Hello,

We rent disinfection machines to hospitals and clinics. We need a self-driving UV disinfection robot that also spreads a dry mist of hydrogen peroxide and filters the room's air. Our machines change wards every week, ride in vans and get bumped, so lamp glass must be covered whenever it travels. We would take 200 a year, in the middle of the market: uptime matters more to us than the last saving.

It must stay within 600 x 600 mm on the floor, 1350 mm high for travel and 1900 mm at work, and weigh under 80 kg full. It carries 3.4 kg of disinfectant, mists 1.5 litres an hour in droplets under 10 micrometres, and runs 1.5 hours with everything on. We want 70 microwatts/cm² of UV-C at one metre in every direction, some of it from above 1.3 m to clear bed rails, within 30 seconds of arriving.

It drives at 0.8 m/s, climbs 1:12 ramps, crosses 10 mm door sills, and stops within 0.5 m on a level floor even if power fails. One person must be able to wheel it away when it is dead. Our docks have two contacts 70 mm apart, 170 mm above the floor; it backs onto them.

People lean on handles (300 N downward) and knock raised heads (100 N). No part that lowers or turns may trap a hand with more than 150 N. If someone walks in, lamps and mist must go off without relying on software. Our drivers change tubes and filters on the ward with one hand key at most.

We assume you have the usual shop and suppliers for equipment of this kind: machining, sheet metal, welding, castings, plastics of all sorts, printing, finishing, electronics and catalogue parts.

Regards,
Fleet manager

# The design

**What the wards ask of it**

The hard demands pull against each other: a small base, light from above 1.3 m, and rough handling. I budget 60 kg, but the pieces add up to about 68 kg, so I work with 670 N on the floor and 72 kg full. The worst cases are starting up a 1:12 ramp, 300 N on the handle, and 100 N on the raised head.

**Light all round, glass under cover**

Fixed tubes on an open column are simplest, but their glass travels bare. Curved sliding shutters would cover it. Three openings of 141 mm, as much wall again to slide over, a 217 mm front panel and two 130 mm filter hatches need a girth of 1323 mm, or 421 mm across. That fits, but the curved tracks must run freely after years of peroxide and dirt.

I choose three revolving cassettes, 120 degrees apart, each on two ball bearings. One face is a white cover and the other a mirror with two tubes. Half a turn changes travel to work. The tubes are standard 25 W T8 with G13 caps, 437 mm between cap faces.

Three more tubes stand in a neck, facing the gaps between cassettes. Each sees about 134 degrees through its slot, so the three overlap. If a quarter of its power leaves as UV-C, one tube gives 6.25 W over a half sphere of 62,800 cm², or about 100 microwatts/cm² at one metre. Mirrors are polished aluminium, which reflects UV-C well.

A worm gearmotor turns each cassette at 50 degrees a second and holds it without a brake. I estimate a need of 1.5 N m, against 3.5 rated. Its peak of 4.5 N m, at the cover's edge 72 mm out, presses with about 63 N.

**Raising the neck**

A fixed tall body breaks the 1350 mm limit, so neck and head rise 460 mm. A belt lift would need a brake against a power cut. A Tr20x4 screw locks itself: its lead angle is 4 degrees, well under the friction angle. The motor's 0.8 N m gives about 390 N at an efficiency of 0.31 (0.8 × 2π × 0.31 / 0.004); I estimate 150 N is needed. At 24 mm/s the stroke takes 19 s, or about 24 s with its last 35 mm at a quarter of that speed.

Two stainless 15 mm profile rails guide it. A 100 N knock at 1591 mm, about the carriages at 898 mm, makes 69 N m. Over their 46 mm spacing and two rails that is 0.75 kN each, against 4.61 kN. The worst of the three M5 screws at the mast core's foot pulls at most about 1.0 kN, against 3.0 kN at yield even in grade A2-50.

The mast core is one aluminium extrusion: mist bore, three lamp channels and screw bosses in a single section. At 536 mm each, a year needs only 107 m, but it saves a welded or bolted column.

**Standing on a small base**

Two hub motors stand on the centreline, with four 50 mm castors fore and aft. Fixed wheels would hang about 7 mm clear at the foot of a ramp. Wheels sprung one by one would let the robot lean sideways on its springs, with castors only 56 mm from the middle to help. So a beam ties both wheels into one axle, which slides 10 mm up and 10 mm down on four posts in ball bushes. Four springs of 4.7 N/mm, compressed 13 mm, press with 244 N. With the axle's weight the wheels carry 325 N and the castors 345 N.

Swung inward, the castors stand 153 mm from the middle: 345 × 0.153 = 53 N m. I count on 47, which allows the centre of mass to lie 9 mm off. It is about 0.39 m up when stowed. Starting up the ramp at 0.8 m/s² makes 72 × 1.6 × 0.39 = 45 N m, so the robot drives only with its head down.

Steady climbing takes (59 + 13 N) × 0.085 / 2 = 3.1 N m a wheel, against 5 rated; starting takes 5.5 against a peak of 12. Spring-applied brakes of 3 N m close when power fails. A key at the back opens them by cable for pushing.

**Liquid low, mist high**

A tank in the head would need no pump, but it adds 3.4 × 1.6 × 0.8 = 4 N m to that 45 and lifts the castors. The tank therefore lies on the deck. Its ports are all in its roof, so none of its seals stands under liquid. A pump feeds a chamber where nine 1.7 MHz discs make the mist; at an estimated 0.2 litres an hour each they give 1.8. A standpipe keeps the level and returns the rest. The probe signals full at 3 litres, and about 0.4 more stand in the chamber.

A fan carries the mist up a sliding duct to eight outlets. The same duct takes the filling, through the cap on the head. Tank, chamber and pipe seals are HDPE, PP and FKM, which peroxide leaves alone. A drip tray with a leak probe and a spill pipe keeps leaks off the electrics.

**People near it**

Three radar sensors of 150 degrees look out between the cassettes. The enable lines of lamps and mist return through their contacts, whatever the program does. A pressure-sensitive ring on the shoulder reverses the descending head, and a current limit holds it to 65 N, or 135 N with the mast's weight. The red stop button cuts the contactor's coil.

**Skin and frame at 200 a year**

The large shells are vacuum-formed ABS, 3 mm, trimmed and painted. Injection tools that size would never pay, and a metal skin would blind the radars. Only the brow is injection moulded, since its button well and rim are shaped on both faces. Simple curved covers are laser cut and bent hot.

The torso frame is two 6 mm aluminium plates, laser cut, with dowelled pillars and bent bulkheads between them. The steel base plate keeps weight low. Bearing seats are bored in turned or milled housings. Motors, battery, boards other than our control board, sensors, fans and ballasts are bought.

The handle is 12 x 25 mm aluminium bar. With the load at its middle, each end takes up to 150 N × 216 mm = 32 N m, which is at most 26 MPa in bending at its screw holes, against a yield of 110 MPa for 6061-T4.

**Leads and hoses**

Leads run down ducts on the pillars or over the frame roof, never between a cassette and the neck. Lamp leads twist half a turn in each hollow lower pivot. An energy chain feeds the mast. Wires in UV light have PTFE insulation. Each base shell has one plug.

**Building and servicing it**

The chassis is built first, then tank and tray, torso frame, chamber, mast, cassettes with bearings already pressed on, covers, and the head. Tubes and filters go in last, so they come out first. A cassette tube turns a quarter and comes out; a neck tube needs a two-screw cap off. Filters pull out as drawers.

**Check against the brief**

- Floor space: met, 500 x 523 mm over bumper and handle.
- Height: met, 1224 mm stowed, 1684 mm raised.
- Mass: met, about 72 kg full.
- Disinfectant, 3.4 kg: met.
- Mist rate and droplet size: to be tested.
- Filtering the room's air: two fans draw it through PM2.5 filters; their flow isn't shown and has to be measured.
- Running time: met with a new pack; 25.2 V × 40 Ah / 550 W = 1.8 h. The pack must be replaced before it ages below 82% of its capacity, or sooner if measured converter losses add to the 550 W.
- UV-C at one metre: to be tested.
- Glass covered in travel: met, with the cassettes turned in and the neck's slots below the shoulder.
- Light from above 1.3 m: met, up to 1452 mm.
- Ready in 30 s: met for lift and cassettes, about 24 s; lamp warm-up, and the time that the wider stance adds, to be tested.
- Speed and ramp: met on a dry floor for 0.8 m/s and steady climbing; missed for a start at the ramp's top edge. There the axle is pushed up 7 mm, which takes 132 N off the castors and leaves 213 × 0.153 = 33 N m, against 34 for the start. On the slope itself there is only 2 N m in hand before castors lift, with an estimated centre of mass. Before release that must be measured, and the driver's 0.8 m/s² lowered.
- 10 mm sills: missed. I expect 7 mm from rest, 10 mm only when rolling, and 4 mm on a damp floor. Larger castors would have to stand closer together. The undercarriage must change before release, unless the buyer, whom I ask before castors are ordered, accepts 10 mm at a run on dry floors.
- Stopping: met, about 0.28 m on the level; down a 1:12 ramp the brakes alone need about 0.9 m.
- Wheeling it away: met when stowed, about 13 N on the level; missed if it dies at work, with the head locked up and the glass out. Before release, lift, cassettes and the wider stance named below need a drive by hand.
- Dock: met in spacing and height, 70 mm and 170 mm. The handle reaches about 13 mm further back than the contacts, so the dock's own contacts must stand out by more than that. I ask the buyer before contacts are ordered; if theirs don't, ours must be longer, and sprung so that they give way until the rear bumper touches.
- Handle load: met in the bar, and against tipping, since the castors hold (345 + 300) × 0.153 = 99 N m against 300 × 0.258 = 77, plus 6 for the centre of mass; its screws, which clamp through the plastic shell, are to be tested.
- Head knock: missed, since about half of the 100 N, held steadily, tips the robot, see below; met at rails and core screws; the plastic head is to be tested.
- Trapping force: 135 N by calculation; to be tested, since the motor's momentum adds to it at first touch.
- Lamps and mist off for people: met by wiring.
- Tubes and filters: met, with one hex key for the neck's caps and none for the rest.
- Van rides and bumps: not shown; lamps, holders and mast need a shake and bump test.
- Price: not costed.

A steady push of about 50 N on the raised head tips the robot, which I can't accept. Before release it needs a wider stance whenever the mast is up, still within 600 x 600 mm, tested with a steady 100 N on the raised head. The model has none of the changes named here yet: it still has the narrow stance with the mast up, the driver's 0.8 m/s², the undercarriage that misses the sills and the shorter dock contacts, and it lacks any drive by hand for lift and cassettes.

Weak spots that stay open: The axle has no damper. The battery comes out only after the rear base shell and computer shelf, and the tank only after lifting the torso. As uptime comes first, I ask the buyer whether both may be workshop jobs; if not, their access must change.

design.py (build123d, millimetres) builds the pieces and their assembly, and ends with product, the parts list, where each made piece names the folder of its shop programs. Its other words: bodies: what moves as one, the first standing still; joins: how the copies of a body hold; joints: a tree, each at 0 in the pose drawn; stops: copies that meet at the end of a range; couples: gears, screws, belts and cables; rolls: how it runs on the floor; springs: their two ends; cables: drawn only; order: each copy with the way it comes from, and how far; show: about six seconds of the product at work; along: threaded on before the wire is fixed; yearly: how many are made in a year; spec: the ratings, loads, sizes and flows of such a product; drives: what moves each axis; tools: tool points with their payload; unit: two parts of one bought reducer or screw. Part 1 of 6:

FILE: design.py
"""The front is -y. Angles round the body are counted from the front toward +x."""

import functools
import itertools
import math

from build123d import *


# ---- Skin
WALL = 3  # all formed and hot-bent covers
GAP, SEAM, BOND = 0.5, 0.4, 0.1  # between covers that don't touch; between two shells' trimmed edges; a glue line
BASE_R, BASE_Z0, DECK_Z = 250, 46, 240
BAND_Z, BAND_H, BAND_T = 119, 32, 2
BUMPER_Z, BUMPER_H, BUMPER_PROUD, BUMPER_ARCS = 81, 24, 9, (120, 110)  # front, rear
SKIRT_R, SKIRT_Z0, SKIRT_T, LIGHT_T = 230, 15, 2, 2
TORSO_R, TORSO_Z1 = 200, 1032
SLOT_Z1, SLOT_END = 263, 80  # the lidar slot ends this far behind the middle of each front bay
EYEBROW_AT, EYEBROW_R = (0, -130, 225), 115
BAYS = (60, 180, 300)
BAY_W, BAY_H, BAY_Z, WINDOW_R = 141, 590, 655, 3.5
AIR_SIDES = (120, 240)
HATCH_W, HATCH_H, HATCH_Z, HATCH_TOP_GAP, FINGER_SLOT = 130, 66, 399, 3, 6.5
GRILLE_Z, GRILLE_HOLE, GRILLE_PITCH, GRILLE_COLUMNS, GRILLE_ROWS = 497, 5, 7, 12, 14
PANEL_W, PANEL_END_Z, PANEL_RIM_Y = 216, 570, -160  # END_Z: the centre of its round lower end
PANEL_FRONT_Y, PANEL_CROWN_R, PANEL_EDGE_R, PANEL_LEAN, PANEL_DRAFT = -219, 340, 32, 3, 3
PANEL_SCREWS = ((81, 516, 30), (93, 684, 40))  # x, z, length of the standoff
CUP_D, CUP_L, CUP_FLOOR = 9, 11, 2
BROW_Y, BROW_BACK_Y, BROW_SLOPE, BROW_LIP = -176, -150, 32, 9  # its face leaves the shoulder at BROW_Y; degrees from upright
BROW_LAND, LAND_RUN_OUT = 1, 0.2  # its lower rim ends in a land, not in a feather edge
STOP_DOWN, WELL_D, WELL_DEEP = 64, 46, 10  # the stop button's well, down the brow's face
CAMERA_Z, CAMERA_SLOT, BEZEL = 627, (92, 22), (108, 30)
POWER_Z, POWER_BEZEL, BUTTON_HOLE = 857, 36, 22.3  # 22 mm panel buttons, IEC 60947-5-1
HANDLE_Y, HANDLE_R, HANDLE_BAR, HANDLE_Z, HANDLE_SCREWS = 42, 216, (12, 25), 983, (6, 10.5)  # screws: degrees from each end
SHOULDER_R, SHOULDER_T = 185, 4
NECK_R, NECK_SLOTS, NECK_SLOT_ARC, NECK_SLOT_Z = 82.5, (0, 120, 240), 50, (1004, 1452)
SLOT_CAP_ARC, SLOT_CAP_Z0, SLOT_SCREW_A, SLOT_SCREW_Z = 76, 1445, 32, 1453  # each slot's top comes off, to change its tube
SLOT_CAP_SWEEP = SLOT_CAP_ARC - 0.6
NECK_MIRROR_T, NECK_MIRROR_L, MIRROR_SCREWS_Z = 0.5, 406, (80, -140)  # screws: from the tube's middle
PINCH_RING, PINCH_LEAD_AT = (220, 26, 1), (-35, -96)  # across, wide, thick; on the shoulder, round the neck
HEAD_LIGHTS, HEAD_LIGHT_R, HEAD_LIGHT_Z, HEAD_LIGHT_HOLE = (90, 270), 184.6, 1587, 8.2
HEAD_R, HEAD_Z0, HEAD_SEAM_Z, HEAD_Z1 = 185, 1494, 1596, 1656
CAP_R, CAP_H, FILLER_D = 65, 28, 112
OUTLETS, OUTLET_R, OUTLET_D, OUTLET_H, OUTLET_SEAT, OUTLET_BORE = 8, 136, 56, 9, 20, 12

# Outer lines of the round covers: (radius, height, corner radius). They run on past the trimmed edges.
BASE_LINE = [(229, 31), (BASE_R, 55, 16), (BASE_R, BAND_Z - BAND_H / 2 - 3, 4), (BASE_R - BAND_T, BAND_Z - BAND_H / 2, 1),
             (BASE_R - BAND_T, BAND_Z + BAND_H / 2, 1), (BASE_R, BAND_Z + BAND_H / 2 + 3, 4), (BASE_R, 230, 50), (235, 256)]
TORSO_LINE = [(254, 224), (TORSO_R, 312, 120), (TORSO_R, 1024, 14), (178, 1046)]
BOWL_LINE = [(0, HEAD_Z0), (NECK_R - 1, HEAD_Z0, 5), (NECK_R + 1, 1510, 22), (HEAD_R - 1, 1570, 14), (HEAD_R, HEAD_SEAM_Z + 8)]
DOME_LINE = [(HEAD_R, HEAD_SEAM_Z - 8), (HEAD_R - 0.5, 1607, 12), (88, HEAD_Z1, 60), (0, HEAD_Z1)]

# ---- Chassis
PLATE_Z, PLATE_T, DECK_T, DECK_R = 68, 6, 4, 240.5
DECK_BREAK = 0.3  # the deck's upper edge is broken, for a hand meets it in the lidar slot
PLATE_TOP, DECK_UNDER = PLATE_Z + PLATE_T, DECK_Z - DECK_T
WHEEL_D, WHEEL_W, TRACK, AXLE_D, AXLE_FLAT = 170, 45, 380, 16, 7
CASTOR_AT, CASTOR_HOLES, CASTOR_D, CASTOR_TRAIL, CASTOR_T = (56, 171), 48, 50, 18, 2.5  # as far fore and aft as they can swing inside the skirt
GUIDE_AT, GUIDE_D, GUIDE_COLLAR = (141, 45), 12, 17
CARRIER_W, CARRIER_L, CARRIER_Z0 = 34, 124, 84  # high enough over the base plate for the wheels to follow the foot of a ramp
AXLE_CABLE_NOTCH, AXLE_CABLE_RISE = (52, 24), 11  # each hub motor's cable rises out of a notch in the base plate
AXLE_CAP, AXLE_CAP_HOLES, AXLE_CAP_Z = (CARRIER_W, 40, 20), (9, 13), WHEEL_D / 2 - AXLE_FLAT  # Z: its upper face, on the axle's flat
# A beam ties both wheel carriers into one axle, which can only rise and fall: sideways the robot stands on the wheels' track.
BEAM_L, BEAM_T, BRAKE_D = 2 * GUIDE_AT[0] + CARRIER_W, 15, 70
BEAM_Z = AXLE_CAP_Z - AXLE_CAP[2] - BEAM_T
BRAKE_LUG, BRAKE_LUG_AT = (6, 10, 18), (163, 131)  # the stop for the cable of each brake's hand release: x, and its top
BUSH_D, BUSH_L, BUSH_SEAT, BUSH_LIP = 21, 57, 20.98, 2  # LM12LUU, pressed down onto a lip
CARRIER_Z1 = CARRIER_Z0 + BUSH_L
BUMP_TRAVEL, COLLAR_CLEAR = PLATE_Z - BEAM_Z - BEAM_T, 1.5  # the beam stops under the base plate, and the posts' collars stay clear of the bushes' seals
# 4.7 N/mm each. With the axle's weight they put 325 N on the wheels and leave 345 N on the castors, which so stay down to 47 N m.
SPRING_D, SPRING_WIRE, SPRING_FREE, SPRING_COILS = 30, 3, 108, 9
POST_AT, POST_AF = (75, 130), 19  # deck posts, and the stands above them
BATTERY, GUARD_T, GUARD_SCREW = (124, 230, 150), 2, (78, 60)  # it slides out between the rear posts
GUARD_PLAY, GUARD_WINDOW, BATTERY_PAD = 1, (116, 104), (100, 40, 40)
SHELF_Y, SHELF_T, SHELF_SCREW, SHELF_HOLES, SHELF_Z = 145, 3, (42, 160), (142, 70), 142
UNIT_HOLES, UNIT_FLANGE, POWER_UNIT_AT, SPEAKER_Y = 52, 4, (122, 130), -200  # small flanged units share one hole pitch
SHELL_BRACKETS, BRACKET_SCREW, BRACKET_T = (55, 125, 235, 305), (9, -214), 4
RANGERS, RANGER_D, RANGER_HOLE = (0, 30, 150, 180, 210, 330), 16, 16.5
CONTACTS, CONTACT_Z, SOCKET_A = (172, 188), 170, 205
# A sleeve through the shell takes the load of each contact's first nut. The lug lies between that and a second nut, under a spring washer.
CONTACT_SLEEVE, CONTACT_HOLE, CONTACT_LUG_L = (12, 1.9, 3.3), 12.2, 24
CONTACT_STACK = {"Contact sleeve": CONTACT_SLEEVE[2], "Contact washer": 2, "Contact nut": 4, "Contact lug": 1, "Lug washer": 2, "Lug nut": 6.8}
LIDAR_Y, LIDAR_Z0, LIDAR_D, LIDAR_HOLES, HANGER_HOLES, HANGER_T = -200, 198, 46, 36, 84, 2.5
BAFFLE_H, BAFFLE_T, BAFFLE_L, HOOD_Y, HOOD_SCREW = 28, 1.5, 176, -161, (42, -174)
DECK_WAYS, WAY_D = ((44, -135), (104, 132)), 26  # cable ways, on both sides
REGULATOR, REGULATOR_X, REGULATOR_HOLES, SHELL_PLUGS, SHELL_PLUG_R = (42, 124, 90), 94, 138, (330, 210), 208  # they hang under the deck
REGULATOR_FLANGE = 4.5  # its screws end short of the drip tray
SERVICES, SERVICE_R, SERVICE_Z, SERVICE_T, SERVICE_SCREW, SERVICE_HOLE = (143, 112, 127.5), 222, 192, 2.5, (16, -205), 40  # main switch, drain, brake release
DRAIN_WAY_AT, SMALL_WAY_D, RELEASE_CABLE = (172, 22), 12, (12, -36)  # where the cables leave the brake release: x, z

# ---- Torso frame
FRAME_T, FLOOR_Z, ROOF_Z, FRAME_R = 6, 353, 957, TORSO_R - WALL - 0.1  # FLOOR_Z, ROOF_Z: the plates' inner faces
FLOOR_UNDER, ROOF_TOP = FLOOR_Z - FRAME_T, ROOF_Z + FRAME_T
PILLAR_X, PILLAR_Y, PILLAR, RAIL_GROOVE = 46, -141, (20, 30), (15.05, 2)
DOWEL_D, DOWEL_L, DOWEL_PRESS, DOWEL_SLIP = 4, 14, 3.98, 4.02  # ISO 2338 m6, in reamed holes
SEAM_POSTS, SEAM_POST, SEAM_POST_R = (89, 271), (15, 12), 190.7  # they back the shells' seams and the strips beside the front bays
# The radars look out between the cassettes, below the handle, with no metal before them: one on the front plate, one on each bulkhead.
RADAR, RADAR_HOLES, RADAR_EAR_T, RADAR_FRONT_Z, RADAR_SIDE_Z, RADAR_LIFT = (40, 30, 12), 52, 2, 912, 755, 80
FRONT_Y, FRONT_T, FRONT_W, FRONT_Z, FRONT_SCREW_Z = -156, 3, 200, (462, 920), (490, 660, 900)
FRONT_WAYS_X, FRONT_WAYS_Z, FRONT_WAY = 73, (660, 880), (58, 24)
BULKHEAD_Y, BULKHEAD_W, BULKHEAD_DEEP, BULKHEAD_T, BULKHEAD_SCREW = -92, 110, 30, 3, (30, -110)
BALLAST, BALLAST_AT = (42, 150, 28), ((-24, 660), (24, 660), (-24, 850), (24, 850))
HARNESS_AT = (74, -157)  # cable ways, on both sides of each sector
ROOF_WAY_AT = (122, 88)  # and above each bulkhead
TRUNK, TRUNK_WALL, TRUNK_Y, TRUNK_Z, LANE = (30, 20, 210), 1.5, -143, 410, 6  # a cable duct on each pillar; LANE: the pitch of its leads
CLIP, CLIP_Y, CLIP_Z = 20, -155, 520  # a loom clip on each side of the air boxes
CLINCH = {3: (4.25, 6.35, 1.5), 4: (5.45, 7.87, 2), 5: (6.4, 8.64, 2)}  # self-clinching nuts: drilled hole, across, high
LUGS, LUG_R, FOOT_LUGS, FOOT_LUG_R, LUG_T = (42, 140, 220, 318), 180, (9, 351), 188, 10
HEM_SCREWS = (150, 210)
CAP_POSTS, CAP_POST_R, BROW_SCREW = range(30, 360, 60), 118, (22, -140)
ANCHOR_A, ANCHOR, ANCHOR_R = 110, (56, 40), 183
BOARD, BOARD_Z, BOARD_HOLES, BOARD_T, BOARD_LIFT = (150, 120), 765, (140, 110), 1.6, 6
# The board's plugs: x, y on the board, poles
PLUGS = {"right cassette": (-46, 52, 8), "rear cassette": (-20, 52, 8), "stop": (0, 52, 2), "power button": (15, 52, 4), "left cassette": (40, 52, 8),
         "upper limit": (-68, 36, 3), "right air": (-68, 21, 2), "right ballasts": (-68, 7, 3), "air sensor": (-68, -10, 4), "pump": (-68, -26, 2),
         "left air": (68, 30, 2), "left ballasts": (68, 14, 3), "level": (68, -2, 4), "mist fan": (68, -17, 2), "mist": (68, -31, 2),
         "standing supply": (-52, -52, 2), "computer": (-34, -52, 3), "lower limit": (-18, -52, 3), "lift": (4, -52, 6), "switched supply": (40, -52, 4),
         "pack": (21, -52, 2), "pinch ring": (58, 52, 2), "radars": (68, 42, 3), "leak": (-68, -39, 3)}
CAMERA, CAMERA_HOLES, CAMERA_LIFT = (25, 90, 25), 45, 29

# ---- Lamp cassettes; y from the axis, lamps toward -y, z from the middle
CASSETTE_R, END_Z, END_T, COVER_ARC = 165, 289, 3, 39.6
MIRROR_Y, MIRROR_T, FAIRING_T, FAIRING_Z, FAIRING_TILT = -7, 2, 1, 231, 34
TUBE_D, TUBE_L, TUBE_X, TUBE_CAP, PIN_PITCH, HOLDER_H = 26, 437, 24, 16, 12.7, 23  # T8 25 W with G13 caps, IEC 60061
HOLDER_Z, HOLDER_SCREW, HOLDER_WIRE = TUBE_L / 2 + 0.2, -8, 5  # screw and wire: from the holder's face
RIB_Z, RIB_T, RIB_SCREW = 150, 10, 39
END_MIRROR_T, END_SCREWS = 0.5, ((29, -35), (54, -19))
MIRROR_BREAK = 0.2  # the end mirrors' edge is broken on the lamps' side
PIVOT_FLANGE, PIVOT_HOLES_R, PIVOT_JOURNAL, SHAFT_D, SET_SCREW_Z = (50, 4), 20.5, 24, 8, 981  # its screws pass the bearing
BEARING_ID, BEARING_OD, BEARING_W, SHOULDER_D, LIP_D = 15, 32, 9, 19, 28  # 6002
# Each bearing is pressed on its shaft at the bench, by its inner ring. It then passes the frame plate and slides into its seat.
JOURNAL_D, SEAT_D, BEARING_WAY, SHIM_T = 15.01, 32.01, 32.5, 1  # k5, H7; the shim over each upper bearing is picked to leave 0.1 of end play
HOUSING_D, HOUSING_H, HOUSING_PCD = 54, 12, 43
MOUNT_H, GEARBOX, GEARBOX_HOLES, MOTOR_TURN = 26, (62, 40, 32), ((-35, 15), (-35, -15), (13, 15), (13, -15)), 210
SWITCH_Y, TERMINAL, TERMINAL_Z, CABLE_BUSH = 38, (30, 20, 10), -185, 20
STOP_R, STOP_HEAD_D, STOP_PLAY = 45, 8.5, 0.05  # a screw's head under each cassette meets a pin at each end of the half turn

# ---- Mast and lift
STROKE, LEAD, SCREW_D, SCREW_Y, SCREW_Z0 = 460, 4, 20, -132, 355  # Tr20x4, ISO 2904: its nut's bore of 16 passes both journals
LIFT_MOTOR_PCD, LIFT_SET_Z, THRUST_H = 32, 365, 30
PILOT_D, PILOT_PLAY = 22, 0.02  # one reamed hole in the frame floor centres both the motor and the thrust housing
RAIL_Z, RAIL_L, RAIL_PITCH, RAIL_HOLES, BLOCK_Z, BLOCK_HOLES = 672, 560, 40, 14, (875, 921), (25, 20)  # miniature 15 rail
CARRIAGE_Y, CARRIAGE, NUT, NUT_Z, NUT_HOLES = -110, (124, 89, 10), (40, 40, 40), 920, (28, 24)
MAST_Z0, MAST_PLATE_T, MAST_R, TONGUE_W, TONGUE_SCREW = 942, 8, NECK_R - WALL - 0.1, 80, 26
CORE_Z0, CORE_Z1 = MAST_Z0 + MAST_PLATE_T, HEAD_Z0 - MAST_PLATE_T
CORE_BORE, CORE_BACK, CORE_WALL, CORE_PORT_R, NECK_TUBE_Z = 64, 37, 2.5, 41, 1259.5  # the tubes' lower pins pass over the shoulder
GUSSET_X, GUSSET_T, GUSSET_SCREW_Y, GUSSET_SCREWS_Z = 25, 10, -77, (888, 918)
HEAD_SCREW_R, HEAD_SCREWS, HEAD_WASHER = 44, range(30, 360, 60), (16, 2)
NECK_SCREWS, BUFFER_AT = (75, 150, 210, 285), (-38, -104)
CHAIN_D, LOOP_AT, SHOE_AT, SHOE_Z, CHAIN_END = 10, (62, -88.5), (-46, -88.5), 876, (12, 12, 20)  # the energy chain's ends: under the roof, on the carriage
CORD_A, CORD_R, CORD_RISER_Y, CORD_GRIP = -42, 74.5, -143, 10  # the mast's cable: through its foot, up from its ballast
HEAD_LEAD_AT, HEAD_LEAD_HOLE = (-54, -31), 10.2
LEAD_LOW, LEAD_HIGH, LEAD_HOLE = CORE_Z0 + 24, CORE_Z1 - 8, 10

# ---- Mist and air
# The tank holds 4 L. Its probe signals full at 3 L, and what then still stands in the chamber makes that 3.4 L, 11 below the vent.
TANK, TANK_Y, TANK_WALL, TRAY_T, TRAY_H, TRAY_PLAY = (270, 214, 85), 5, 4, 2, 22, 4
TANK_RAIL, TANK_RAIL_PITCH, TRAY_Z = (220, 14, 3), 70, DECK_Z + BOND + TRAY_T  # the rails hold the tank off the tray's floor and its drain
TANK_Z1 = TRAY_Z + TANK_RAIL[2] + TANK[2]
STRAP_Y, STRAP_T, STRAP_SPAN, STRAP_SCREW = (-56, 72), 1.5, 296, 157
STRAP_W, STRAP_PAD, STRAP_GAP, TANK_SEAL_HOLE = 16, 3, 2, 30
# All ports are push-in seals in the tank's roof. The overflow, which is also the vent, is at its middle, where no tilt raises the liquid.
SUCTION_AT, LEVEL_AT, STEM_D, STEM_HOLE, GROMMET_LIP = (-85, -12), (80, 10), 10, 16, 1.5
# The pump stands in a bay of the tray. The spill pipe's mouth is a low weir: a leak wets the probe before it runs off, past the electrics.
SPILL_AT, SPILL_PIPE, SPILL_Z = (-104, 50), (32, 2), (60, TRAY_Z + 1)
PUMP_AT, PUMP_BAY, PUMP_PAD, LEAK_PROBE, MIST_DRIVER_AT = (-171, 0), (219, 70), (16, 36, 10), (24, 20, 8), (-28, 168)  # bay: reach, width
VENT_END = (-148, 27, 257)  # the overflow's hose ends in that bay
CHAMBER_D, CHAMBER_WALL, CHAMBER_H, LID_D, LID_T, GASKET_T, TIE_R = 140, 4, 104, 162, 8, 2, 75  # 67 above the liquid, for the fountains
CHAMBER_Z, CHAMBER_WAY_D = FLOOR_Z + LID_T, 130
LID_Z = CHAMBER_Z + CHAMBER_H + GASKET_T
# The chamber's port faces the right filter drawer, through a window in the bulkhead. With the drawer out, and plug, nut and cover off,
# the atomiser block lifts over the sill and comes out of the hatch. These sizes are in that sector's frame.
PORT, PORT_Y, PORT_CORNER, PORT_WAY, PORT_Z, PORT_WINDOW = (82, 20, 68), -72, 6, (70, 38), 398, (84, 60)
PORT_COVER, PORT_SCREW, INSERT, DRIP_AT, DRIP_D = (82, 58, 3), (28, 24), (5.6, 8), (22, -80), 8
FOGGER, FOGGER_NECK_D, FOGGER_NECK_Z, FOGGER_LEAD_Y = (68, 100, 14), 12, 388.5, -85.5
ATOMISER_ROWS, ATOMISER_PITCH, ATOMISER_M, ATOMISER_L = 21, 28, 22, 6
FEED_AT, STANDPIPE_AT, TIES = (41, -12), (-49, 0), (0, 68, 136, 204, 282)
STANDPIPE, STANDPIPE_Z = (25, 2), (255, 400)  # it dips into the tank, so no mist follows it down
BLEED_D, BLEED_Z, PIPE_LEAD_IN = 2, CHAMBER_Z + 1.5, (1.2, 4)  # the bleed empties the chamber into the tank once the pump stops
MIST_FAN, MIST_FAN_Z, MIST_FAN_HOLES, MIST_FAN_WAY, GASKET_FREE = (40, 15), 438, 32, (22, 88), 2.5
FAN_SEAT, INLET_D, INLET_BORE, SPLASH_Y, SPLASH_T, SPLASH_Z, SPLASH_NOTCH = (54, 6), 32, 28, 56, 2, (415, 464), (-27, 430)
RISER, RISER_Z1, GLAND_D, GLAND_H, DUCT, DUCT_Z0, COLLAR_D = (50, 2.5), 998, 58, 33, (40, 2), 980, 52
SEAL_D, SEAL_H, SEAL_Z = 48, 6, 18  # rod seal, in its closed groove
AIR_BOX_Y, AIR_BOX_T, AIR_BOX_Z, FAN_HOLES, PLASMA_Z, PLASMA_H = -182, 2, (366, 560), 71.5, 428, 24
AIR_BOX_BACK, FILTER, FILTER_Y, FORK_T = -99, (80, 78, 55), -142, 6
AIR_SEAL, FILTER_SEAL_T, AIR_WAY_D = (102, 136, 6), 3, 12  # foam, squeezed by a third
AIR_BOX_SEAM, TOP_SEAL, PLASMA_SEAL = 0.5, (102, 81, 10), (100, 20, 3)  # foam closes the box's seams and corners, and the gap before the plasma module
INTAKE, INTAKE_Y, INTAKE_SEAL, OUTLET_SEAL, FILTER_TRAY_T = (66, 54), -153, (78, 66, 17, 6), (102, 116, 18, 7), 3
FILTER_Z = AIR_BOX_Z[0] + AIR_BOX_T + FILTER_TRAY_T

# ---- Sketch helpers
LOW = (Align.CENTER, Align.CENTER, Align.MIN)
HIGH = (Align.CENTER, Align.CENTER, Align.MAX)


def sin(a):
    return math.sin(math.radians(a))


def cos(a):
    return math.cos(math.radians(a))


def turned(a, x, y):
    """A point of the front sector, carried a degrees round the body."""
    return x * cos(a) - y * sin(a), x * sin(a) + y * cos(a)


def facing(at, way):
    """The place whose z points along way."""
    return Plane(at, z_dir=way).location


def radial(a, r, z):
    """The place on the body at angle a whose z points outward and whose y points up."""
    return Plane((*turned(a, 0, -r), z), x_dir=(*turned(a, 1, 0), 0), z_dir=(*turned(a, 0, -1), 0)).location


def shifted(line, by):
    """The line of (x, y, corner radius) points, moved to its left."""
    p = [Vector(q[0], q[1]) for q in line]
    ways = [(b - a).normalized() for a, b in zip(p, p[1:])]
    out = []
    for q, at, u, v in zip(line, p, ways[:1] + ways, ways + ways[-1:]):
        at += Vector(-u.Y - v.Y, u.X + v.X) * (by / (1 + u.dot(v)))
        out.append((at.X, at.Y, q[2] - math.copysign(1, u.cross(v).Z) * by) if len(q) > 2 else (at.X, at.Y))
    return out


def outline(line):
    """The face inside a closed line of (x, y) or (x, y, corner radius) points."""
    p = [Vector(q[0], q[1]) for q in line]
    corners = []
    for q, before, at, after in zip(line, p[-1:] + p, p, p[1:] + p[:1]):
        u, v, r = (before - at).normalized(), (after - at).normalized(), q[2] if len(q) > 2 else 0
        half = math.acos(max(-1, min(1, u.dot(v)))) / 2
        corners.append((at + u * (r / math.tan(half)), at + (u + v).normalized() * (r / math.sin(half) - r), at + v * (r / math.tan(half))) if r else (at,))
    with BuildSketch() as sketch:
        with BuildLine():
            for this, following in zip(corners, corners[1:] + corners[:1]):
                if len(this) == 3:
                    ThreePointArc(*this)
                if (following[0] - this[-1]).length > 1e-6:
                    Line(this[-1], following[0])
        make_face()
    return sketch.face()


def strip(line, thickness):
    """The section of a sheet that lies to the left of the line."""
    return outline(line + shifted(line, thickness)[::-1])


def core(line):
    """The section between the axis and a line that rises."""
    return outline([(0, line[0][1])] + line + [(0, line[-1][1])])


def spun(section):
    """A section of (radius, height), revolved about z."""
    with BuildPart() as ring:
        revolve(Plane.XZ * section, Axis.Z)
    return ring.part


def after_bend(at, angle, t):
    """Where a sheet's underside lies after a bend, of inner radius t, about the x of at."""
    centre = 2 * t if angle > 0 else -t
    return at * Pos(0, 0, centre) * Rot(angle, 0, 0) * Pos(0, 0, -centre)


def flange(at, shape, angle, t):
    """An edge flange: the bend about the x of at, and the flat beyond it. The shape's first two points lie on the bend."""
    (x0, _), (x1, _) = shape[:2]
    with BuildPart() as bent:
        revolve(Plane.XZ * outline([(x0, 0), (x1, 0), (x1, t), (x0, t)]), Axis((0, 0, 2 * t if angle > 0 else -t), (math.copysign(1, angle), 0, 0)), abs(angle))
        extrude(after_bend(Location(), angle, t) * outline(shape), t, dir=(0, -sin(angle), cos(angle)))
    return at * bent.part


def leaf(width, length, corner=3):
    """The shape of a plain flange."""
    return [(-width / 2, 0), (width / 2, 0), (width / 2, length, corner), (-width / 2, length, corner)]


def arc_piece(section, a, sweep):
    """A section of (radius, height), revolved over sweep about the angle a."""
    with BuildPart() as piece:
        revolve(Rot(0, 0, a - 90 - sweep / 2) * (Plane.XZ * section), Axis.Z, sweep)
    return piece.part


def oblong(x0, y0, x1, y1, r=0):
    return outline([(x0, y0, r), (x1, y0, r), (x1, y1, r), (x0, y1, r)])


def pair(x, y):
    return [(-x, y), (x, y)]


def four(x, y):
    return pair(x, -y) + pair(x, y)


def circle_of(r, angles):
    return [turned(a, 0, -r) for a in angles]


def above(points, z):
    return [Pos(x, y, z) for x, y in points]


def below(points, z):
    return [Pos(x, y, z) * Rot(180, 0, 0) for x, y in points]


def before(points, y):
    """Places at (x, z) that face the front."""
    return [Pos(x, y, z) * Rot(90, 0, 0) for x, z in points]


def behind(points, y):
    return [Pos(x, y, z) * Rot(-90, 0, 0) for x, z in points]


def each(frames, places):
    return [frame * place for frame in frames for place in places]


def drill(places, d, depth, start=0):
    """Holes down the -z of each place, from start above it."""
    with Locations(*[at * Pos(0, 0, start) for at in places]):
        Cylinder(d / 2, depth + start, align=HIGH, mode=Mode.SUBTRACT)


def countersink(places, m, depth):
    """Seats for ISO 10642 screws."""
    drill(places, CLEAR[m], depth)
    with Locations(*places):
        Cone(m / 2, 1.12 * m, 0.62 * m, align=HIGH, mode=Mode.SUBTRACT)


def block(x, y, z, at=(0, 0, 0), mode=Mode.ADD):
    """A box that stands on at."""
    with Locations(at):
        Box(x, y, z, align=LOW, mode=mode)


def rod(d, z0, z1, at=(0, 0), mode=Mode.ADD):
    with Locations((*at, z0)):
        Cylinder(d / 2, z1 - z0, align=LOW, mode=mode)


CLEAR = {3: 3.4, 4: 4.5, 5: 5.5, 6: 6.6}  # ISO 273, medium


# ---- Frames of what repeats
SIDES = [Rot(0, 0, 180), Location()]  # the robot's right (-x) and left
CASTORS = [Pos(x, y, PLATE_Z) * Rot(0, 0, -90) for x, y in four(*CASTOR_AT)]
CASSETTES = [Rot(0, 0, a) * Pos(0, -CASSETTE_R, BAY_Z) for a in BAYS]
ENDS = [Rot(0, 180, 0), Location()]  # a cassette's lower and upper end
AXES = [Rot(0, 0, a) * Pos(0, -CASSETTE_R) for a in BAYS]
MOTORS = [at * Rot(0, 0, MOTOR_TURN) for at in AXES]
AIR = [Rot(0, 0, a) for a in AIR_SIDES]
SHELVES = [Location(), Rot(0, 0, 180)]
SHELF_FACE = behind([(0, SHELF_Z)], SHELF_Y)[0]
HUBS = each(SIDES, [Pos(TRACK / 2, 0, WHEEL_D / 2) * Rot(0, 90, 0)])
BRACKETS = [Rot(0, 0, a) for a in SHELL_BRACKETS]
BAFFLES = [Pos(side * 137, -111, DECK_Z) * Rot(0, 0, side * 34) for side in (-1, 1)]
POWER_UNITS = above(four(*POWER_UNIT_AT), PLATE_TOP)
PUMP_SEAT, MIST_DRIVER_SEAT = Pos(*PUMP_AT, TRAY_Z + PUMP_PAD[2]), Pos(*MIST_DRIVER_AT, DECK_Z)
TANK_PORTS = [(0, TANK_Y), SUCTION_AT, LEVEL_AT]
PORT_A, PORT_FRAME = AIR_SIDES[1], AIR[1]
PORT_FACE_Y = PORT_Y - GASKET_T - PORT_COVER[2]
FOGGER_NECK = before([(0, FOGGER_NECK_Z)], PORT_FACE_Y)[0]
RETURN_AT = turned(PORT_A, *STANDPIPE_AT)
SPEAKER = Pos(0, SPEAKER_Y, PLATE_TOP)
REGULATOR_SEAT = Pos(REGULATOR_X, 0, DECK_UNDER) * Rot(180, 0, 0)
SHELL_PLUG_SEATS = [Rot(0, 0, a) * Pos(0, -SHELL_PLUG_R, DECK_UNDER) * Rot(180, 0, 0) for a in SHELL_PLUGS]
SERVICE_FRAMES = [Rot(0, 0, a) for a in SERVICES]
SERVICE_FACES = [radial(a, SERVICE_R, SERVICE_Z) for a in SERVICES]
SEAM_POST_SEATS = [Rot(0, 0, a) * Pos(0, -SEAM_POST_R) for a in SEAM_POSTS]
RADAR_SEATS = before([(0, RADAR_FRONT_Z)], FRONT_Y - FRONT_T - PANEL_SCREWS[1][2]) + each(AIR, before([(0, RADAR_SIDE_Z)], BULKHEAD_Y - BULKHEAD_T - RADAR_LIFT))
MIST_INLET = radial(180, CHAMBER_D / 2, MIST_FAN_Z)
HEAD_LIGHT_FACES = [radial(a, HEAD_LIGHT_R, HEAD_LIGHT_Z) for a in HEAD_LIGHTS]
STOP_A = 2 * math.degrees(math.asin((STOP_HEAD_D / 2 + DOWEL_D / 2 + STOP_PLAY) / 2 / STOP_R))
STOP_PINS = each(AXES, above(pair(STOP_R * cos(STOP_A), -STOP_R * sin(STOP_A)), FLOOR_UNDER))
PILLAR_DOWELS = above(pair(PILLAR_X, PILLAR_Y), FLOOR_UNDER) + below(pair(PILLAR_X, PILLAR_Y), ROOF_TOP)
LIFT = Pos(0, SCREW_Y)
LIFT_SEAT_Z = FLOOR_Z + THRUST_H
HOUSINGS = [at * Pos(0, 0, FLOOR_UNDER) * Rot(180, 0, 0) for at in AXES] + [LIFT * Pos(0, 0, LIFT_SEAT_Z) * Rot(180, 0, 0), LIFT * Pos(0, 0, ROOF_TOP)]
BEARINGS = HOUSINGS[:4] + [LIFT * Pos(0, 0, ROOF_TOP - SHIM_T)] + [at * Pos(0, 0, ROOF_TOP) for at in AXES]
RAILS = behind(pair(PILLAR_X, RAIL_Z), PILLAR_Y + PILLAR[1] / 2)
BLOCKS = behind([p for z in BLOCK_Z for p in pair(PILLAR_X, z)], PILLAR_Y + PILLAR[1] / 2)
RACKS = each(AIR, before(BALLAST_AT, BULKHEAD_Y - BULKHEAD_T))  # places for ballasts and the air sensor
HANDLE_ENDS = [Pos(0, 0, HANDLE_Z) * Rot(0, turn, 0) for turn in (0, 180)]
PANEL_FACE = Pos(0, PANEL_FRONT_Y, PANEL_END_Z) * Rot(90 + PANEL_LEAN, 0, 0)  # y runs up the panel's crown, z out of it
CAMERA_FACE, POWER_FACE = (PANEL_FACE * Pos(0, (z - PANEL_END_Z) / cos(PANEL_LEAN)) for z in (CAMERA_Z, POWER_Z))
POWER_SEAT = POWER_FACE * Pos(0, 0, 1.2)  # on its gasket, which takes up the crown
BROW_FACE = Pos(0, BROW_Y, TORSO_Z1) * Rot(90 - BROW_SLOPE, 0, 0)
STOP_FACE = BROW_FACE * Pos(0, -STOP_DOWN, -WELL_DEEP)
FRONT_FACE_Y = FRONT_Y - FRONT_T
DOME_PITCH = math.degrees(math.atan2(DOME_LINE[2][1] - DOME_LINE[1][1], DOME_LINE[1][0] - DOME_LINE[2][0]))
OUTLET_Z = HEAD_Z1 - (OUTLET_R - DOME_LINE[2][0]) * sin(DOME_PITCH) / cos(DOME_PITCH)
OUTLET_FACES = [Rot(0, 0, (k + 0.5) * 360 / OUTLETS) * Pos(0, -OUTLET_R, OUTLET_Z) * Rot(DOME_PITCH, 0, 0) for k in range(OUTLETS)]
RANGER_FACES = [radial(a, BASE_R, BAND_Z) for a in RANGERS]
CONTACT_FACES = [radial(a, BASE_R, CONTACT_Z) for a in CONTACTS]
SOCKET_FACE = radial(SOCKET_A, BASE_R, CONTACT_Z)
CUP_SEATS = [at for x, z, length in PANEL_SCREWS for at in before(pair(x, z), FRONT_FACE_Y - length)]
ATOMISER_SEATS = above([(i * ATOMISER_ROWS, (j + (-0.25 if i else 0.25)) * ATOMISER_PITCH) for i in (-1, 0, 1) for j in (-1, 0, 1)], CHAMBER_Z + FOGGER[2])
HARNESS_WAYS = [turned(a, *p) for a in (0, *AIR_SIDES) for p in pair(*HARNESS_AT)]
FLOOR_WAYS = [MIST_FAN_WAY, turned(PORT_A, 0, FOGGER_LEAD_Y)]
DECK_WAYS_AT = [p for at in DECK_WAYS for p in pair(*at)]
FRONT_WAYS = [p for z in FRONT_WAYS_Z for p in pair(FRONT_WAYS_X, z)]
CORD_RISER = turned(AIR_SIDES[0], BALLAST_AT[2][0], CORD_RISER_Y)
CORD_GRIPS, CORD_AT = above([CORD_RISER, LOOP_AT], ROOF_TOP), turned(CORD_A, 0, -CORD_R)
# The lift's switches see the nut 35 before each end; the encoder counts the rest at creep speed.
LIMIT_FACES = before([(0, NUT_Z - 15), (0, NUT_Z + 15 - STROKE)], CARRIAGE_Y - NUT[1] - 1.5)
BAY_SWITCHES = each(AXES, [Pos(0, SWITCH_Y, BAY_Z + END_Z + END_T + 1.5)])
LUG_SEATS, FOOT_LUG_SEATS = ([Rot(0, 0, a) * Pos(0, 0, z) for a in angles] for angles, z in ((LUGS, ROOF_TOP), (FOOT_LUGS, FLOOR_Z)))
TERMINALS = each(CASSETTES, behind([(0, TERMINAL_Z)], MIRROR_Y + MIRROR_T)) + [Rot(0, 0, -68) * Pos(0, -62, CORE_Z0)]
MAST_WALLS = [Rot(0, 0, a) * facing((side * 26.6, -55, 0), (side * 32, 17, 0)) for a, side in ((0, -1), (240, 1), (240, -1), (120, 1))]  # that lamp leads cross
LEAD_WAYS = each([Pos(0, 0, LEAD_LOW)], MAST_WALLS) + each([Pos(0, 0, LEAD_HIGH)], MAST_WALLS[:2] + MAST_WALLS[3:])
BUMPER_LEADS = [radial(a, BASE_R, BUMPER_Z) for a in (0, 180)]

# ---- Hole patterns, in the frame of the piece that has them
HOUSING_HOLES = circle_of(HOUSING_PCD / 2, (0, 90, 180, 270))
PIVOT_HOLES = circle_of(PIVOT_HOLES_R, (0, 120, 240))
UNIT_SCREWS = above(pair(UNIT_HOLES / 2, 0), UNIT_FLANGE)
SHELF_UNIT_SCREWS = behind([(x, SHELF_Z + z) for x, z in four(SHELF_HOLES[0] / 2, SHELF_HOLES[1] / 2)], SHELF_Y + 3)
BAFFLE_HOLES = pair(40, 13)
RADAR_SCREWS = above(pair(RADAR_HOLES / 2, 0), RADAR_EAR_T)
PORT_HOLES = [(x, PORT_Z + z) for x, z in four(*PORT_SCREW)]
END_HOLES = [p for at in END_SCREWS for p in pair(*at)]
PILLAR_HOLES = [(0, -8), (0, 8)]
RAIL_SCREWS = above([(0, (k - (RAIL_HOLES - 1) / 2) * RAIL_PITCH) for k in range(RAIL_HOLES)], 5.5)
BALLAST_SCREWS = above([(0, y * (BALLAST[1] / 2 - 5)) for y in (-1, 1)], 2)
HOLDERS = [Pos(x, MIRROR_Y - FAIRING_T, HOLDER_Z) * Rot(90, 0, 0) for x in (-TUBE_X, TUBE_X)]
NECK_LAMPS = [Rot(0, 0, a) * Pos(0, -CORE_BACK, NECK_TUBE_Z) for a in NECK_SLOTS]
NECK_HOLDERS = each(each(NECK_LAMPS, ENDS), [Pos(0, 0, HOLDER_Z) * Rot(90, 0, 0)])
HOLDER_SCREW_AT = [Pos(0, HOLDER_SCREW, 3)]
RIB_SCREWS = before([p for z in (-RIB_Z, RIB_Z) for p in pair(RIB_SCREW, z)], MIRROR_Y)
CORE_PORTS = circle_of(CORE_PORT_R, BAYS)
HANDLE_HOLES = [Pos(0, HANDLE_Y) * radial(90 + a, HANDLE_R + HANDLE_BAR[0] / 2, 0) for a in HANDLE_SCREWS]
ANCHOR_HOLES = pair(21, -ANCHOR_R)
FAN_SCREWS = before([(x, GRILLE_Z + z) for x, z in four(FAN_HOLES / 2, FAN_HOLES / 2)], AIR_BOX_Y)
AIR_BOX_W = BULKHEAD_W - 2 * BULKHEAD_T
PLASMA_SCREWS = [facing((s * AIR_BOX_W / 2, -160, PLASMA_Z + PLASMA_H / 2), (s, 0, 0)) for s in (-1, 1)]
AIR_BOX_SCREWS = [facing((s * BULKHEAD_W / 2, -111, z), (s, 0, 0)) for z in (PLASMA_Z + PLASMA_H / 2, 525) for s in (-1, 1)]
AIR_WAY = facing((AIR_BOX_W / 2 - AIR_BOX_T, -135, 470), (1, 0, 0))
BULKHEAD_NUTS = above(pair(*BULKHEAD_SCREW), FLOOR_Z + BULKHEAD_T) + below(pair(*BULKHEAD_SCREW), ROOF_Z - BULKHEAD_T)
AIR_BOX_NUTS = each(AIR_BOX_SCREWS[2:], [Pos(0, 0, -BULKHEAD_T - AIR_BOX_T) * Rot(180, 0, 0)])
HOLDER_NUTS = behind([p for z in (-1, 1) for p in pair(TUBE_X, z * (HOLDER_Z + HOLDER_SCREW))], MIRROR_Y + MIRROR_T)
PIVOT_NUTS = each(ENDS, below(PIVOT_HOLES[1:], END_Z - MIRROR_T))
STOP_SCREW_AT = (-STOP_R, 0)
LIFT_MOTOR_HOLES = circle_of(LIFT_MOTOR_PCD / 2, (45, 135, 225, 315))
REGULATOR_SCREWS = above([(0, s * REGULATOR_HOLES / 2) for s in (-1, 1)], REGULATOR_FLANGE)
MIST_FAN_SCREWS = above(four(MIST_FAN_HOLES / 2, MIST_FAN_HOLES / 2), FAN_SEAT[1] + MIST_FAN[1])
SLOT_SCREWS = [radial(s * SLOT_SCREW_A, NECK_R, SLOT_SCREW_Z) for s in (-1, 1)]
MIRROR_SCREWS = [facing((s * 25.5, -53, z), (-s * 32, -17, 0)) * Pos(0, 0, NECK_MIRROR_T) for z in MIRROR_SCREWS_Z for s in (-1, 1)]
NECK_MIRRORS = [Rot(0, 0, a) * Pos(0, 0, NECK_TUBE_Z) for a in NECK_SLOTS]
HANGER_SCREW_Y, SHOE_SCREW_Z, SHOE_BACK = 14.5, CHAIN_END[2] + 8, CARRIAGE_Y + CARRIAGE[2] - SHOE_AT[1]

# ---- Screws: standard and places. All that go into metal get medium threadlocker.
SCREWS = {
    "Castor screw": ("ISO7380 M5x8", each(CASTORS, below(four(CASTOR_HOLES / 2, CASTOR_HOLES / 2), -CASTOR_T))),
    "Post screw": ("ISO10642 M6x20", below(four(*POST_AT), PLATE_Z)),
    "Guide foot screw": ("ISO7380 M6x16", below(four(*GUIDE_AT), PLATE_Z)),
    "Guide top screw": ("ISO7380 M6x16", above(four(*GUIDE_AT), DECK_Z)),
    "Axle screw": ("ISO4762 M5x45", each(each(SIDES, [Pos(GUIDE_AT[0], 0)]), below(four(*AXLE_CAP_HOLES), BEAM_Z))),
    "Guard screw": ("ISO7380 M4x8", above(four(*GUARD_SCREW), PLATE_TOP + GUARD_T)),
    "Shelf screw": ("ISO7380 M4x8", each(SHELVES, above(pair(*SHELF_SCREW), PLATE_TOP + SHELF_T))),
    "Computer screw": ("ISO4762 M3x6", each(SHELVES, SHELF_UNIT_SCREWS)),
    "Power unit screw": ("ISO4762 M4x8", each(POWER_UNITS + [SPEAKER], UNIT_SCREWS)),
    "Bracket screw": ("ISO7380 M4x10", each(BRACKETS, above(pair(*BRACKET_SCREW), PLATE_TOP + BRACKET_T))),
    "Band screw": ("ISO7380 M4x10", [radial(a, BASE_R, BAND_Z) for a in SHELL_BRACKETS]),
    "Lidar screw": ("ISO4762 M3x6", below(pair(LIDAR_HOLES / 2, LIDAR_Y), LIDAR_Z0 - HANGER_T)),
    "Hanger screw": ("ISO4762 M3x6", below(pair(HANGER_HOLES / 2, LIDAR_Y), DECK_UNDER - HANGER_T)),
    "Baffle screw": ("ISO7380 M4x6", each(BAFFLES, above(BAFFLE_HOLES, BAFFLE_T))),
    "Hood screw": ("ISO7380 M4x6", above(pair(*HOOD_SCREW), DECK_Z + BAFFLE_T)),
    "Stand stud": ("ROD M6x30", above(four(*POST_AT), DECK_Z + 13)),
    "Strap screw": ("ISO7380 M4x6", above([p for y in STRAP_Y for p in pair(STRAP_SCREW, y)], DECK_Z + STRAP_T)),
    "Deck unit screw": ("ISO4762 M4x8", each([MIST_DRIVER_SEAT], UNIT_SCREWS)),
    "Pump screw": ("ISO4762 M4x12", each([PUMP_SEAT], UNIT_SCREWS)),
    "Hung unit screw": ("ISO4762 M4x8", each([REGULATOR_SEAT], REGULATOR_SCREWS) + each(SHELL_PLUG_SEATS, UNIT_SCREWS)),
    "Service screw": ("ISO7380 M4x6", each(SERVICE_FRAMES, below(pair(*SERVICE_SCREW), DECK_UNDER - SERVICE_T))),
    "Stand screw": ("ISO4762 M6x20", above(four(*POST_AT), FLOOR_Z)),
    "Pillar foot screw": ("ISO4762 M5x16", each(above(pair(PILLAR_X, PILLAR_Y), 0), below(PILLAR_HOLES, FLOOR_UNDER))),
    "Pillar top screw": ("ISO4762 M5x16", each(above(pair(PILLAR_X, PILLAR_Y), 0), above(PILLAR_HOLES, ROOF_TOP))),
    "Seam foot screw": ("ISO4762 M4x16", each(SEAM_POST_SEATS, below([(0, 0)], FLOOR_UNDER))),
    "Seam top screw": ("ISO4762 M4x16", each(SEAM_POST_SEATS, above([(0, 0)], ROOF_TOP))),
    "Radar screw": ("ISO4762 M3x8", each(RADAR_SEATS, RADAR_SCREWS)),
    "Chain hanger screw": ("ISO7380 M4x12", [Pos(LOOP_AT[0], LOOP_AT[1] + HANGER_SCREW_Y, ROOF_TOP)]),
    "Chain shoe screw": ("ISO7380 M4x12", behind([(SHOE_AT[0], SHOE_Z + SHOE_SCREW_Z)], SHOE_AT[1] - CHAIN_END[1] / 2)),
    "Bulkhead foot screw": ("ISO4762 M5x12", each(AIR, below(pair(*BULKHEAD_SCREW), FLOOR_UNDER))),
    "Bulkhead top screw": ("ISO4762 M5x12", each(AIR, above(pair(*BULKHEAD_SCREW), ROOF_TOP))),
    "Lower housing screw": ("ISO4762 M4x18", each(HOUSINGS[:3], above(HOUSING_HOLES, HOUSING_H))),
    "Thrust housing screw": ("ISO4762 M4x35", each([LIFT], above(HOUSING_HOLES, LIFT_SEAT_Z))),
    "Upper housing screw": ("ISO4762 M4x18", each(HOUSINGS[4:], above(HOUSING_HOLES, HOUSING_H))),
    "Lift motor screw": ("ISO4762 M4x12", each([LIFT], above(LIFT_MOTOR_HOLES, FLOOR_Z))),
    "Lift set screw": ("ISO4026 M4x4", [LIFT * radial(45, SHAFT_D / 2 + 3, LIFT_SET_Z)]),
    "Rail screw": ("ISO4762 M3x12", each(RAILS, RAIL_SCREWS)),
    "Block screw": ("ISO4762 M3x14", each(BLOCKS, above(four(BLOCK_HOLES[0] / 2, BLOCK_HOLES[1] / 2), 16 + CARRIAGE[2]))),
    "Nut screw": ("ISO4762 M5x20", behind([(x, NUT_Z + z) for x, z in four(NUT_HOLES[0] / 2, NUT_HOLES[1] / 2)], CARRIAGE_Y + CARRIAGE[2])),
    "Tongue screw": ("ISO4762 M5x20", above(pair(TONGUE_SCREW, CARRIAGE_Y + CARRIAGE[2] / 2), CORE_Z0)),
    "Gusset top screw": ("ISO10642 M5x20", above(pair(GUSSET_X, GUSSET_SCREW_Y), CORE_Z0)),
    "Gusset screw": ("ISO4762 M5x20", before([p for z in GUSSET_SCREWS_Z for p in pair(GUSSET_X, z)], CARRIAGE_Y)),
    "Core foot screw": ("ISO4762 M5x20", below(CORE_PORTS, MAST_Z0)),
    "Core top screw": ("ISO10642 M5x20", above(CORE_PORTS, HEAD_Z0)),
    "Neck holder screw": ("ISO4762 M3x8", each(NECK_HOLDERS, HOLDER_SCREW_AT)),
    "Neck screw": ("ISO7380 M4x10", [radial(a, NECK_R, MAST_Z0 + MAST_PLATE_T / 2) for a in NECK_SCREWS]),
    "Mirror screw": ("ISO7380 M3x4", each(NECK_MIRRORS, MIRROR_SCREWS)),
    "Slot cap screw": ("ISO10642 M3x10", each([Rot(0, 0, a) for a in NECK_SLOTS], SLOT_SCREWS)),
    "Head screw": ("ISO7380 M5x12", above(circle_of(HEAD_SCREW_R, HEAD_SCREWS), HEAD_Z0 + WALL + HEAD_WASHER[1])),
    "Tie rod": ("ROD M4x133", above(circle_of(TIE_R, TIES), LID_Z + LID_T + 5)),
    "Mist fan screw": ("ISO7380 M3x20", each([MIST_INLET], MIST_FAN_SCREWS)),
    "Port screw": ("ISO7380 M4x12", each([PORT_FRAME], before(PORT_HOLES, PORT_FACE_Y))),
    "Fan screw": ("ISO7380 M4x10", each(AIR, FAN_SCREWS)),
    "Plasma screw": ("ISO7380 M4x10", each(AIR, PLASMA_SCREWS)),
    "Air box screw": ("ISO7380 M4x10", each(AIR, AIR_BOX_SCREWS)),
    "Ballast screw": ("ISO4762 M3x6", each(RACKS[:6], BALLAST_SCREWS)),
    "Front plate screw": ("ISO7380 M5x12", before([p for z in FRONT_SCREW_Z for p in pair(PILLAR_X, z)], FRONT_FACE_Y)),
    "Board screw": ("ISO4762 M3x12", before([(x, BOARD_Z + z) for x, z in four(BOARD_HOLES[0] / 2, BOARD_HOLES[1] / 2)], FRONT_FACE_Y - BOARD_LIFT - BOARD_T)),
    "Camera screw": ("ISO4762 M3x35", behind([(0, CAMERA_Z + s * CAMERA_HOLES / 2) for s in (-1, 1)], FRONT_Y)),

    "Pivot screw": ("ISO7380 M4x12", each(each(CASSETTES, ENDS), above(PIVOT_HOLES, END_Z + END_T + PIVOT_FLANGE[1]))),
    "Stop screw": ("ISO4762 M5x6", each(each(CASSETTES, ENDS[:1]), above([STOP_SCREW_AT], END_Z + END_T))),
    "End mirror screw": ("ISO7380 M3x4", each(each(CASSETTES, ENDS), below(END_HOLES, END_Z - END_MIRROR_T))),
    "Holder screw": ("ISO4762 M3x8", each(each(each(CASSETTES, ENDS), HOLDERS), HOLDER_SCREW_AT)),
    "Rib screw": ("ISO7380 M3x10", each(CASSETTES, RIB_SCREWS)),
    "Cassette motor screw": ("ISO4762 M4x65", each(MOTORS, above(GEARBOX_HOLES, ROOF_TOP + MOUNT_H + GEARBOX[2]))),
    "Pivot set screw": ("ISO4026 M4x4", each(MOTORS, [radial(90, SHAFT_D / 2 + 3, SET_SCREW_Z)])),
    "Anchor screw": ("ISO4762 M5x45", each([Rot(0, 0, a) for a in (ANCHOR_A, -ANCHOR_A)], above(ANCHOR_HOLES, ROOF_TOP + ANCHOR[1]))),
    "Lug screw": ("ISO4762 M4x16", each(LUG_SEATS, [Pos(0, -LUG_R, LUG_T)]) + each(FOOT_LUG_SEATS, [Pos(0, -FOOT_LUG_R, LUG_T)])),
    "Hem screw": ("ISO7380 M3x12", [radial(a, TORSO_R, FLOOR_Z - FRAME_T / 2) for a in HEM_SCREWS]),
    "Handle screw": ("ISO7380 M6x50", each(HANDLE_ENDS, HANDLE_HOLES)),  # 10.9
    "Panel screw": ("ISO4762 M3x8", each(CUP_SEATS, [Pos(0, 0, CUP_FLOOR)])),
    "Brow screw": ("ISO10642 M4x12", above(pair(*BROW_SCREW), TORSO_Z1)),
    "Shoulder screw": ("ISO10642 M4x12", above(circle_of(CAP_POST_R, CAP_POSTS), TORSO_Z1)),
}


def screw_size(name):
    """Standard, diameter and length."""
    standard, size = SCREWS[name][0].split()
    return standard, *(int(v) for v in size[1:].split("x"))


def passes(*names):
    """Clearance holes for these screws."""
    for name in names:
        _, m, length = screw_size(name)
        drill(SCREWS[name][1], CLEAR[m], length + 2, 1)


def taps(*names, more=6):
    """Tapped holes for these screws, which run on past their tips."""
    for name in names:
        _, m, length = screw_size(name)
        drill(SCREWS[name][1], m, length + more)


# ---- Skin
@functools.cache
def torso_body(inset=0):
    """The torso with the eyebrow over the lidar, inset from its outer face."""
    with BuildPart() as body:
        add(spun(core(shifted(TORSO_LINE, inset))))
        with BuildPart(mode=Mode.PRIVATE) as eyebrow:
            with Locations(EYEBROW_AT):
                Sphere(EYEBROW_R - inset, rotation=(0, 0, 90))
            split(bisect_by=Plane.XY.offset(DECK_Z - 3))
        add(eyebrow.part)
    return body.part


def torso_half(side):
    with BuildPart() as half:
        add(torso_body())
        split(bisect_by=Plane.XY.offset(DECK_Z))
        split(bisect_by=Plane.XY.offset(TORSO_Z1), keep=Keep.BOTTOM)
        add(torso_body(WALL), mode=Mode.SUBTRACT)
        split(bisect_by=Plane((0, side * SEAM / 2, 0), z_dir=(0, side, 0)))
    return half.part


def window(a, width, height, z):
    """What an oblong opening takes out of the torso's wall."""
    with BuildPart() as opening:
        with BuildSketch(radial(a, 170, z)):
            RectangleRounded(width, height, WINDOW_R)
        extrude(amount=40)
    return opening.part


def panel_opening():
    """Outline of the opening for the grey panel and the brow, in x and z."""
    with BuildSketch() as opening:
        with Locations((0, PANEL_END_Z + 300)):
            SlotCenterToCenter(600, PANEL_W + 2 * GAP, rotation=90)
    return opening.face()


def make_front_shell():
    with BuildPart() as shell:
        add(torso_half(-1))
        for a, side in (BAYS[0], 1), (BAYS[2], -1):
            add(window(a, BAY_W, BAY_H, BAY_Z), mode=Mode.SUBTRACT)
            slot = oblong(side * SLOT_END, DECK_Z - 10, -side * 225, SLOT_Z1, WINDOW_R)  # the lidar slot, from each end to past the middle
            extrude(radial(a, 90, 0) * slot, 170, dir=(*turned(a, 0, -1), 0), mode=Mode.SUBTRACT)
        extrude(Plane.XZ * panel_opening(), 300, dir=(0, -1, 0), mode=Mode.SUBTRACT)
    return shell.part


def grille_rows():
    """Staggered perforations."""
    columns, rows = ([k - (count - 1) / 2 for k in range(count)] for count in (GRILLE_COLUMNS, GRILLE_ROWS))
    return [[((i + (n % 2 - 0.5) / 2) * GRILLE_PITCH, j * GRILLE_PITCH) for i in columns] for n, j in enumerate(rows)]


def make_rear_shell():
    with BuildPart() as shell:
        add(torso_half(1))
        add(window(BAYS[1], BAY_W, BAY_H, BAY_Z), mode=Mode.SUBTRACT)
        for a in AIR_SIDES:
            add(window(a, HATCH_W, HATCH_H, HATCH_Z), mode=Mode.SUBTRACT)
        passes("Handle screw", "Hem screw")
        drill(each([radial(a, TORSO_R, GRILLE_Z) for a in AIR_SIDES], above([p for row in grille_rows() for p in row], 0)), GRILLE_HOLE, 12, 1)
    return shell.part


def base_half(side):
    with BuildPart() as half:
        add(spun(strip(BASE_LINE, WALL)))
        split(bisect_by=Plane.XY.offset(BASE_Z0))
        split(bisect_by=Plane.XY.offset(DECK_Z - SEAM), keep=Keep.BOTTOM)
        split(bisect_by=Plane((0, side * SEAM / 2, 0), z_dir=(0, side, 0)))
        passes("Band screw")
        drill(RANGER_FACES, RANGER_HOLE, 10)
        drill(BUMPER_LEADS, 6, 10, 1)
    return half.part


def make_front_base_shell():
    return base_half(-1)


def make_rear_base_shell():
    with BuildPart() as shell:
        add(base_half(1))
        drill(CONTACT_FACES, CONTACT_HOLE, 10, 1)
        drill([SOCKET_FACE], 16.5, 10, 1)
        drill(SERVICE_FACES, SERVICE_HOLE, 0, BASE_R - SERVICE_R + 1)
    return shell.part


def make_sensor_band():
    with BuildPart() as band:
        add(arc_piece(oblong(BASE_R - BAND_T, BAND_Z - BAND_H / 2 + GAP, BASE_R, BAND_Z + BAND_H / 2 - GAP), 0, 179.8))
        passes("Band screw")
        drill(RANGER_FACES, RANGER_HOLE, 10, 1)
    return band.part
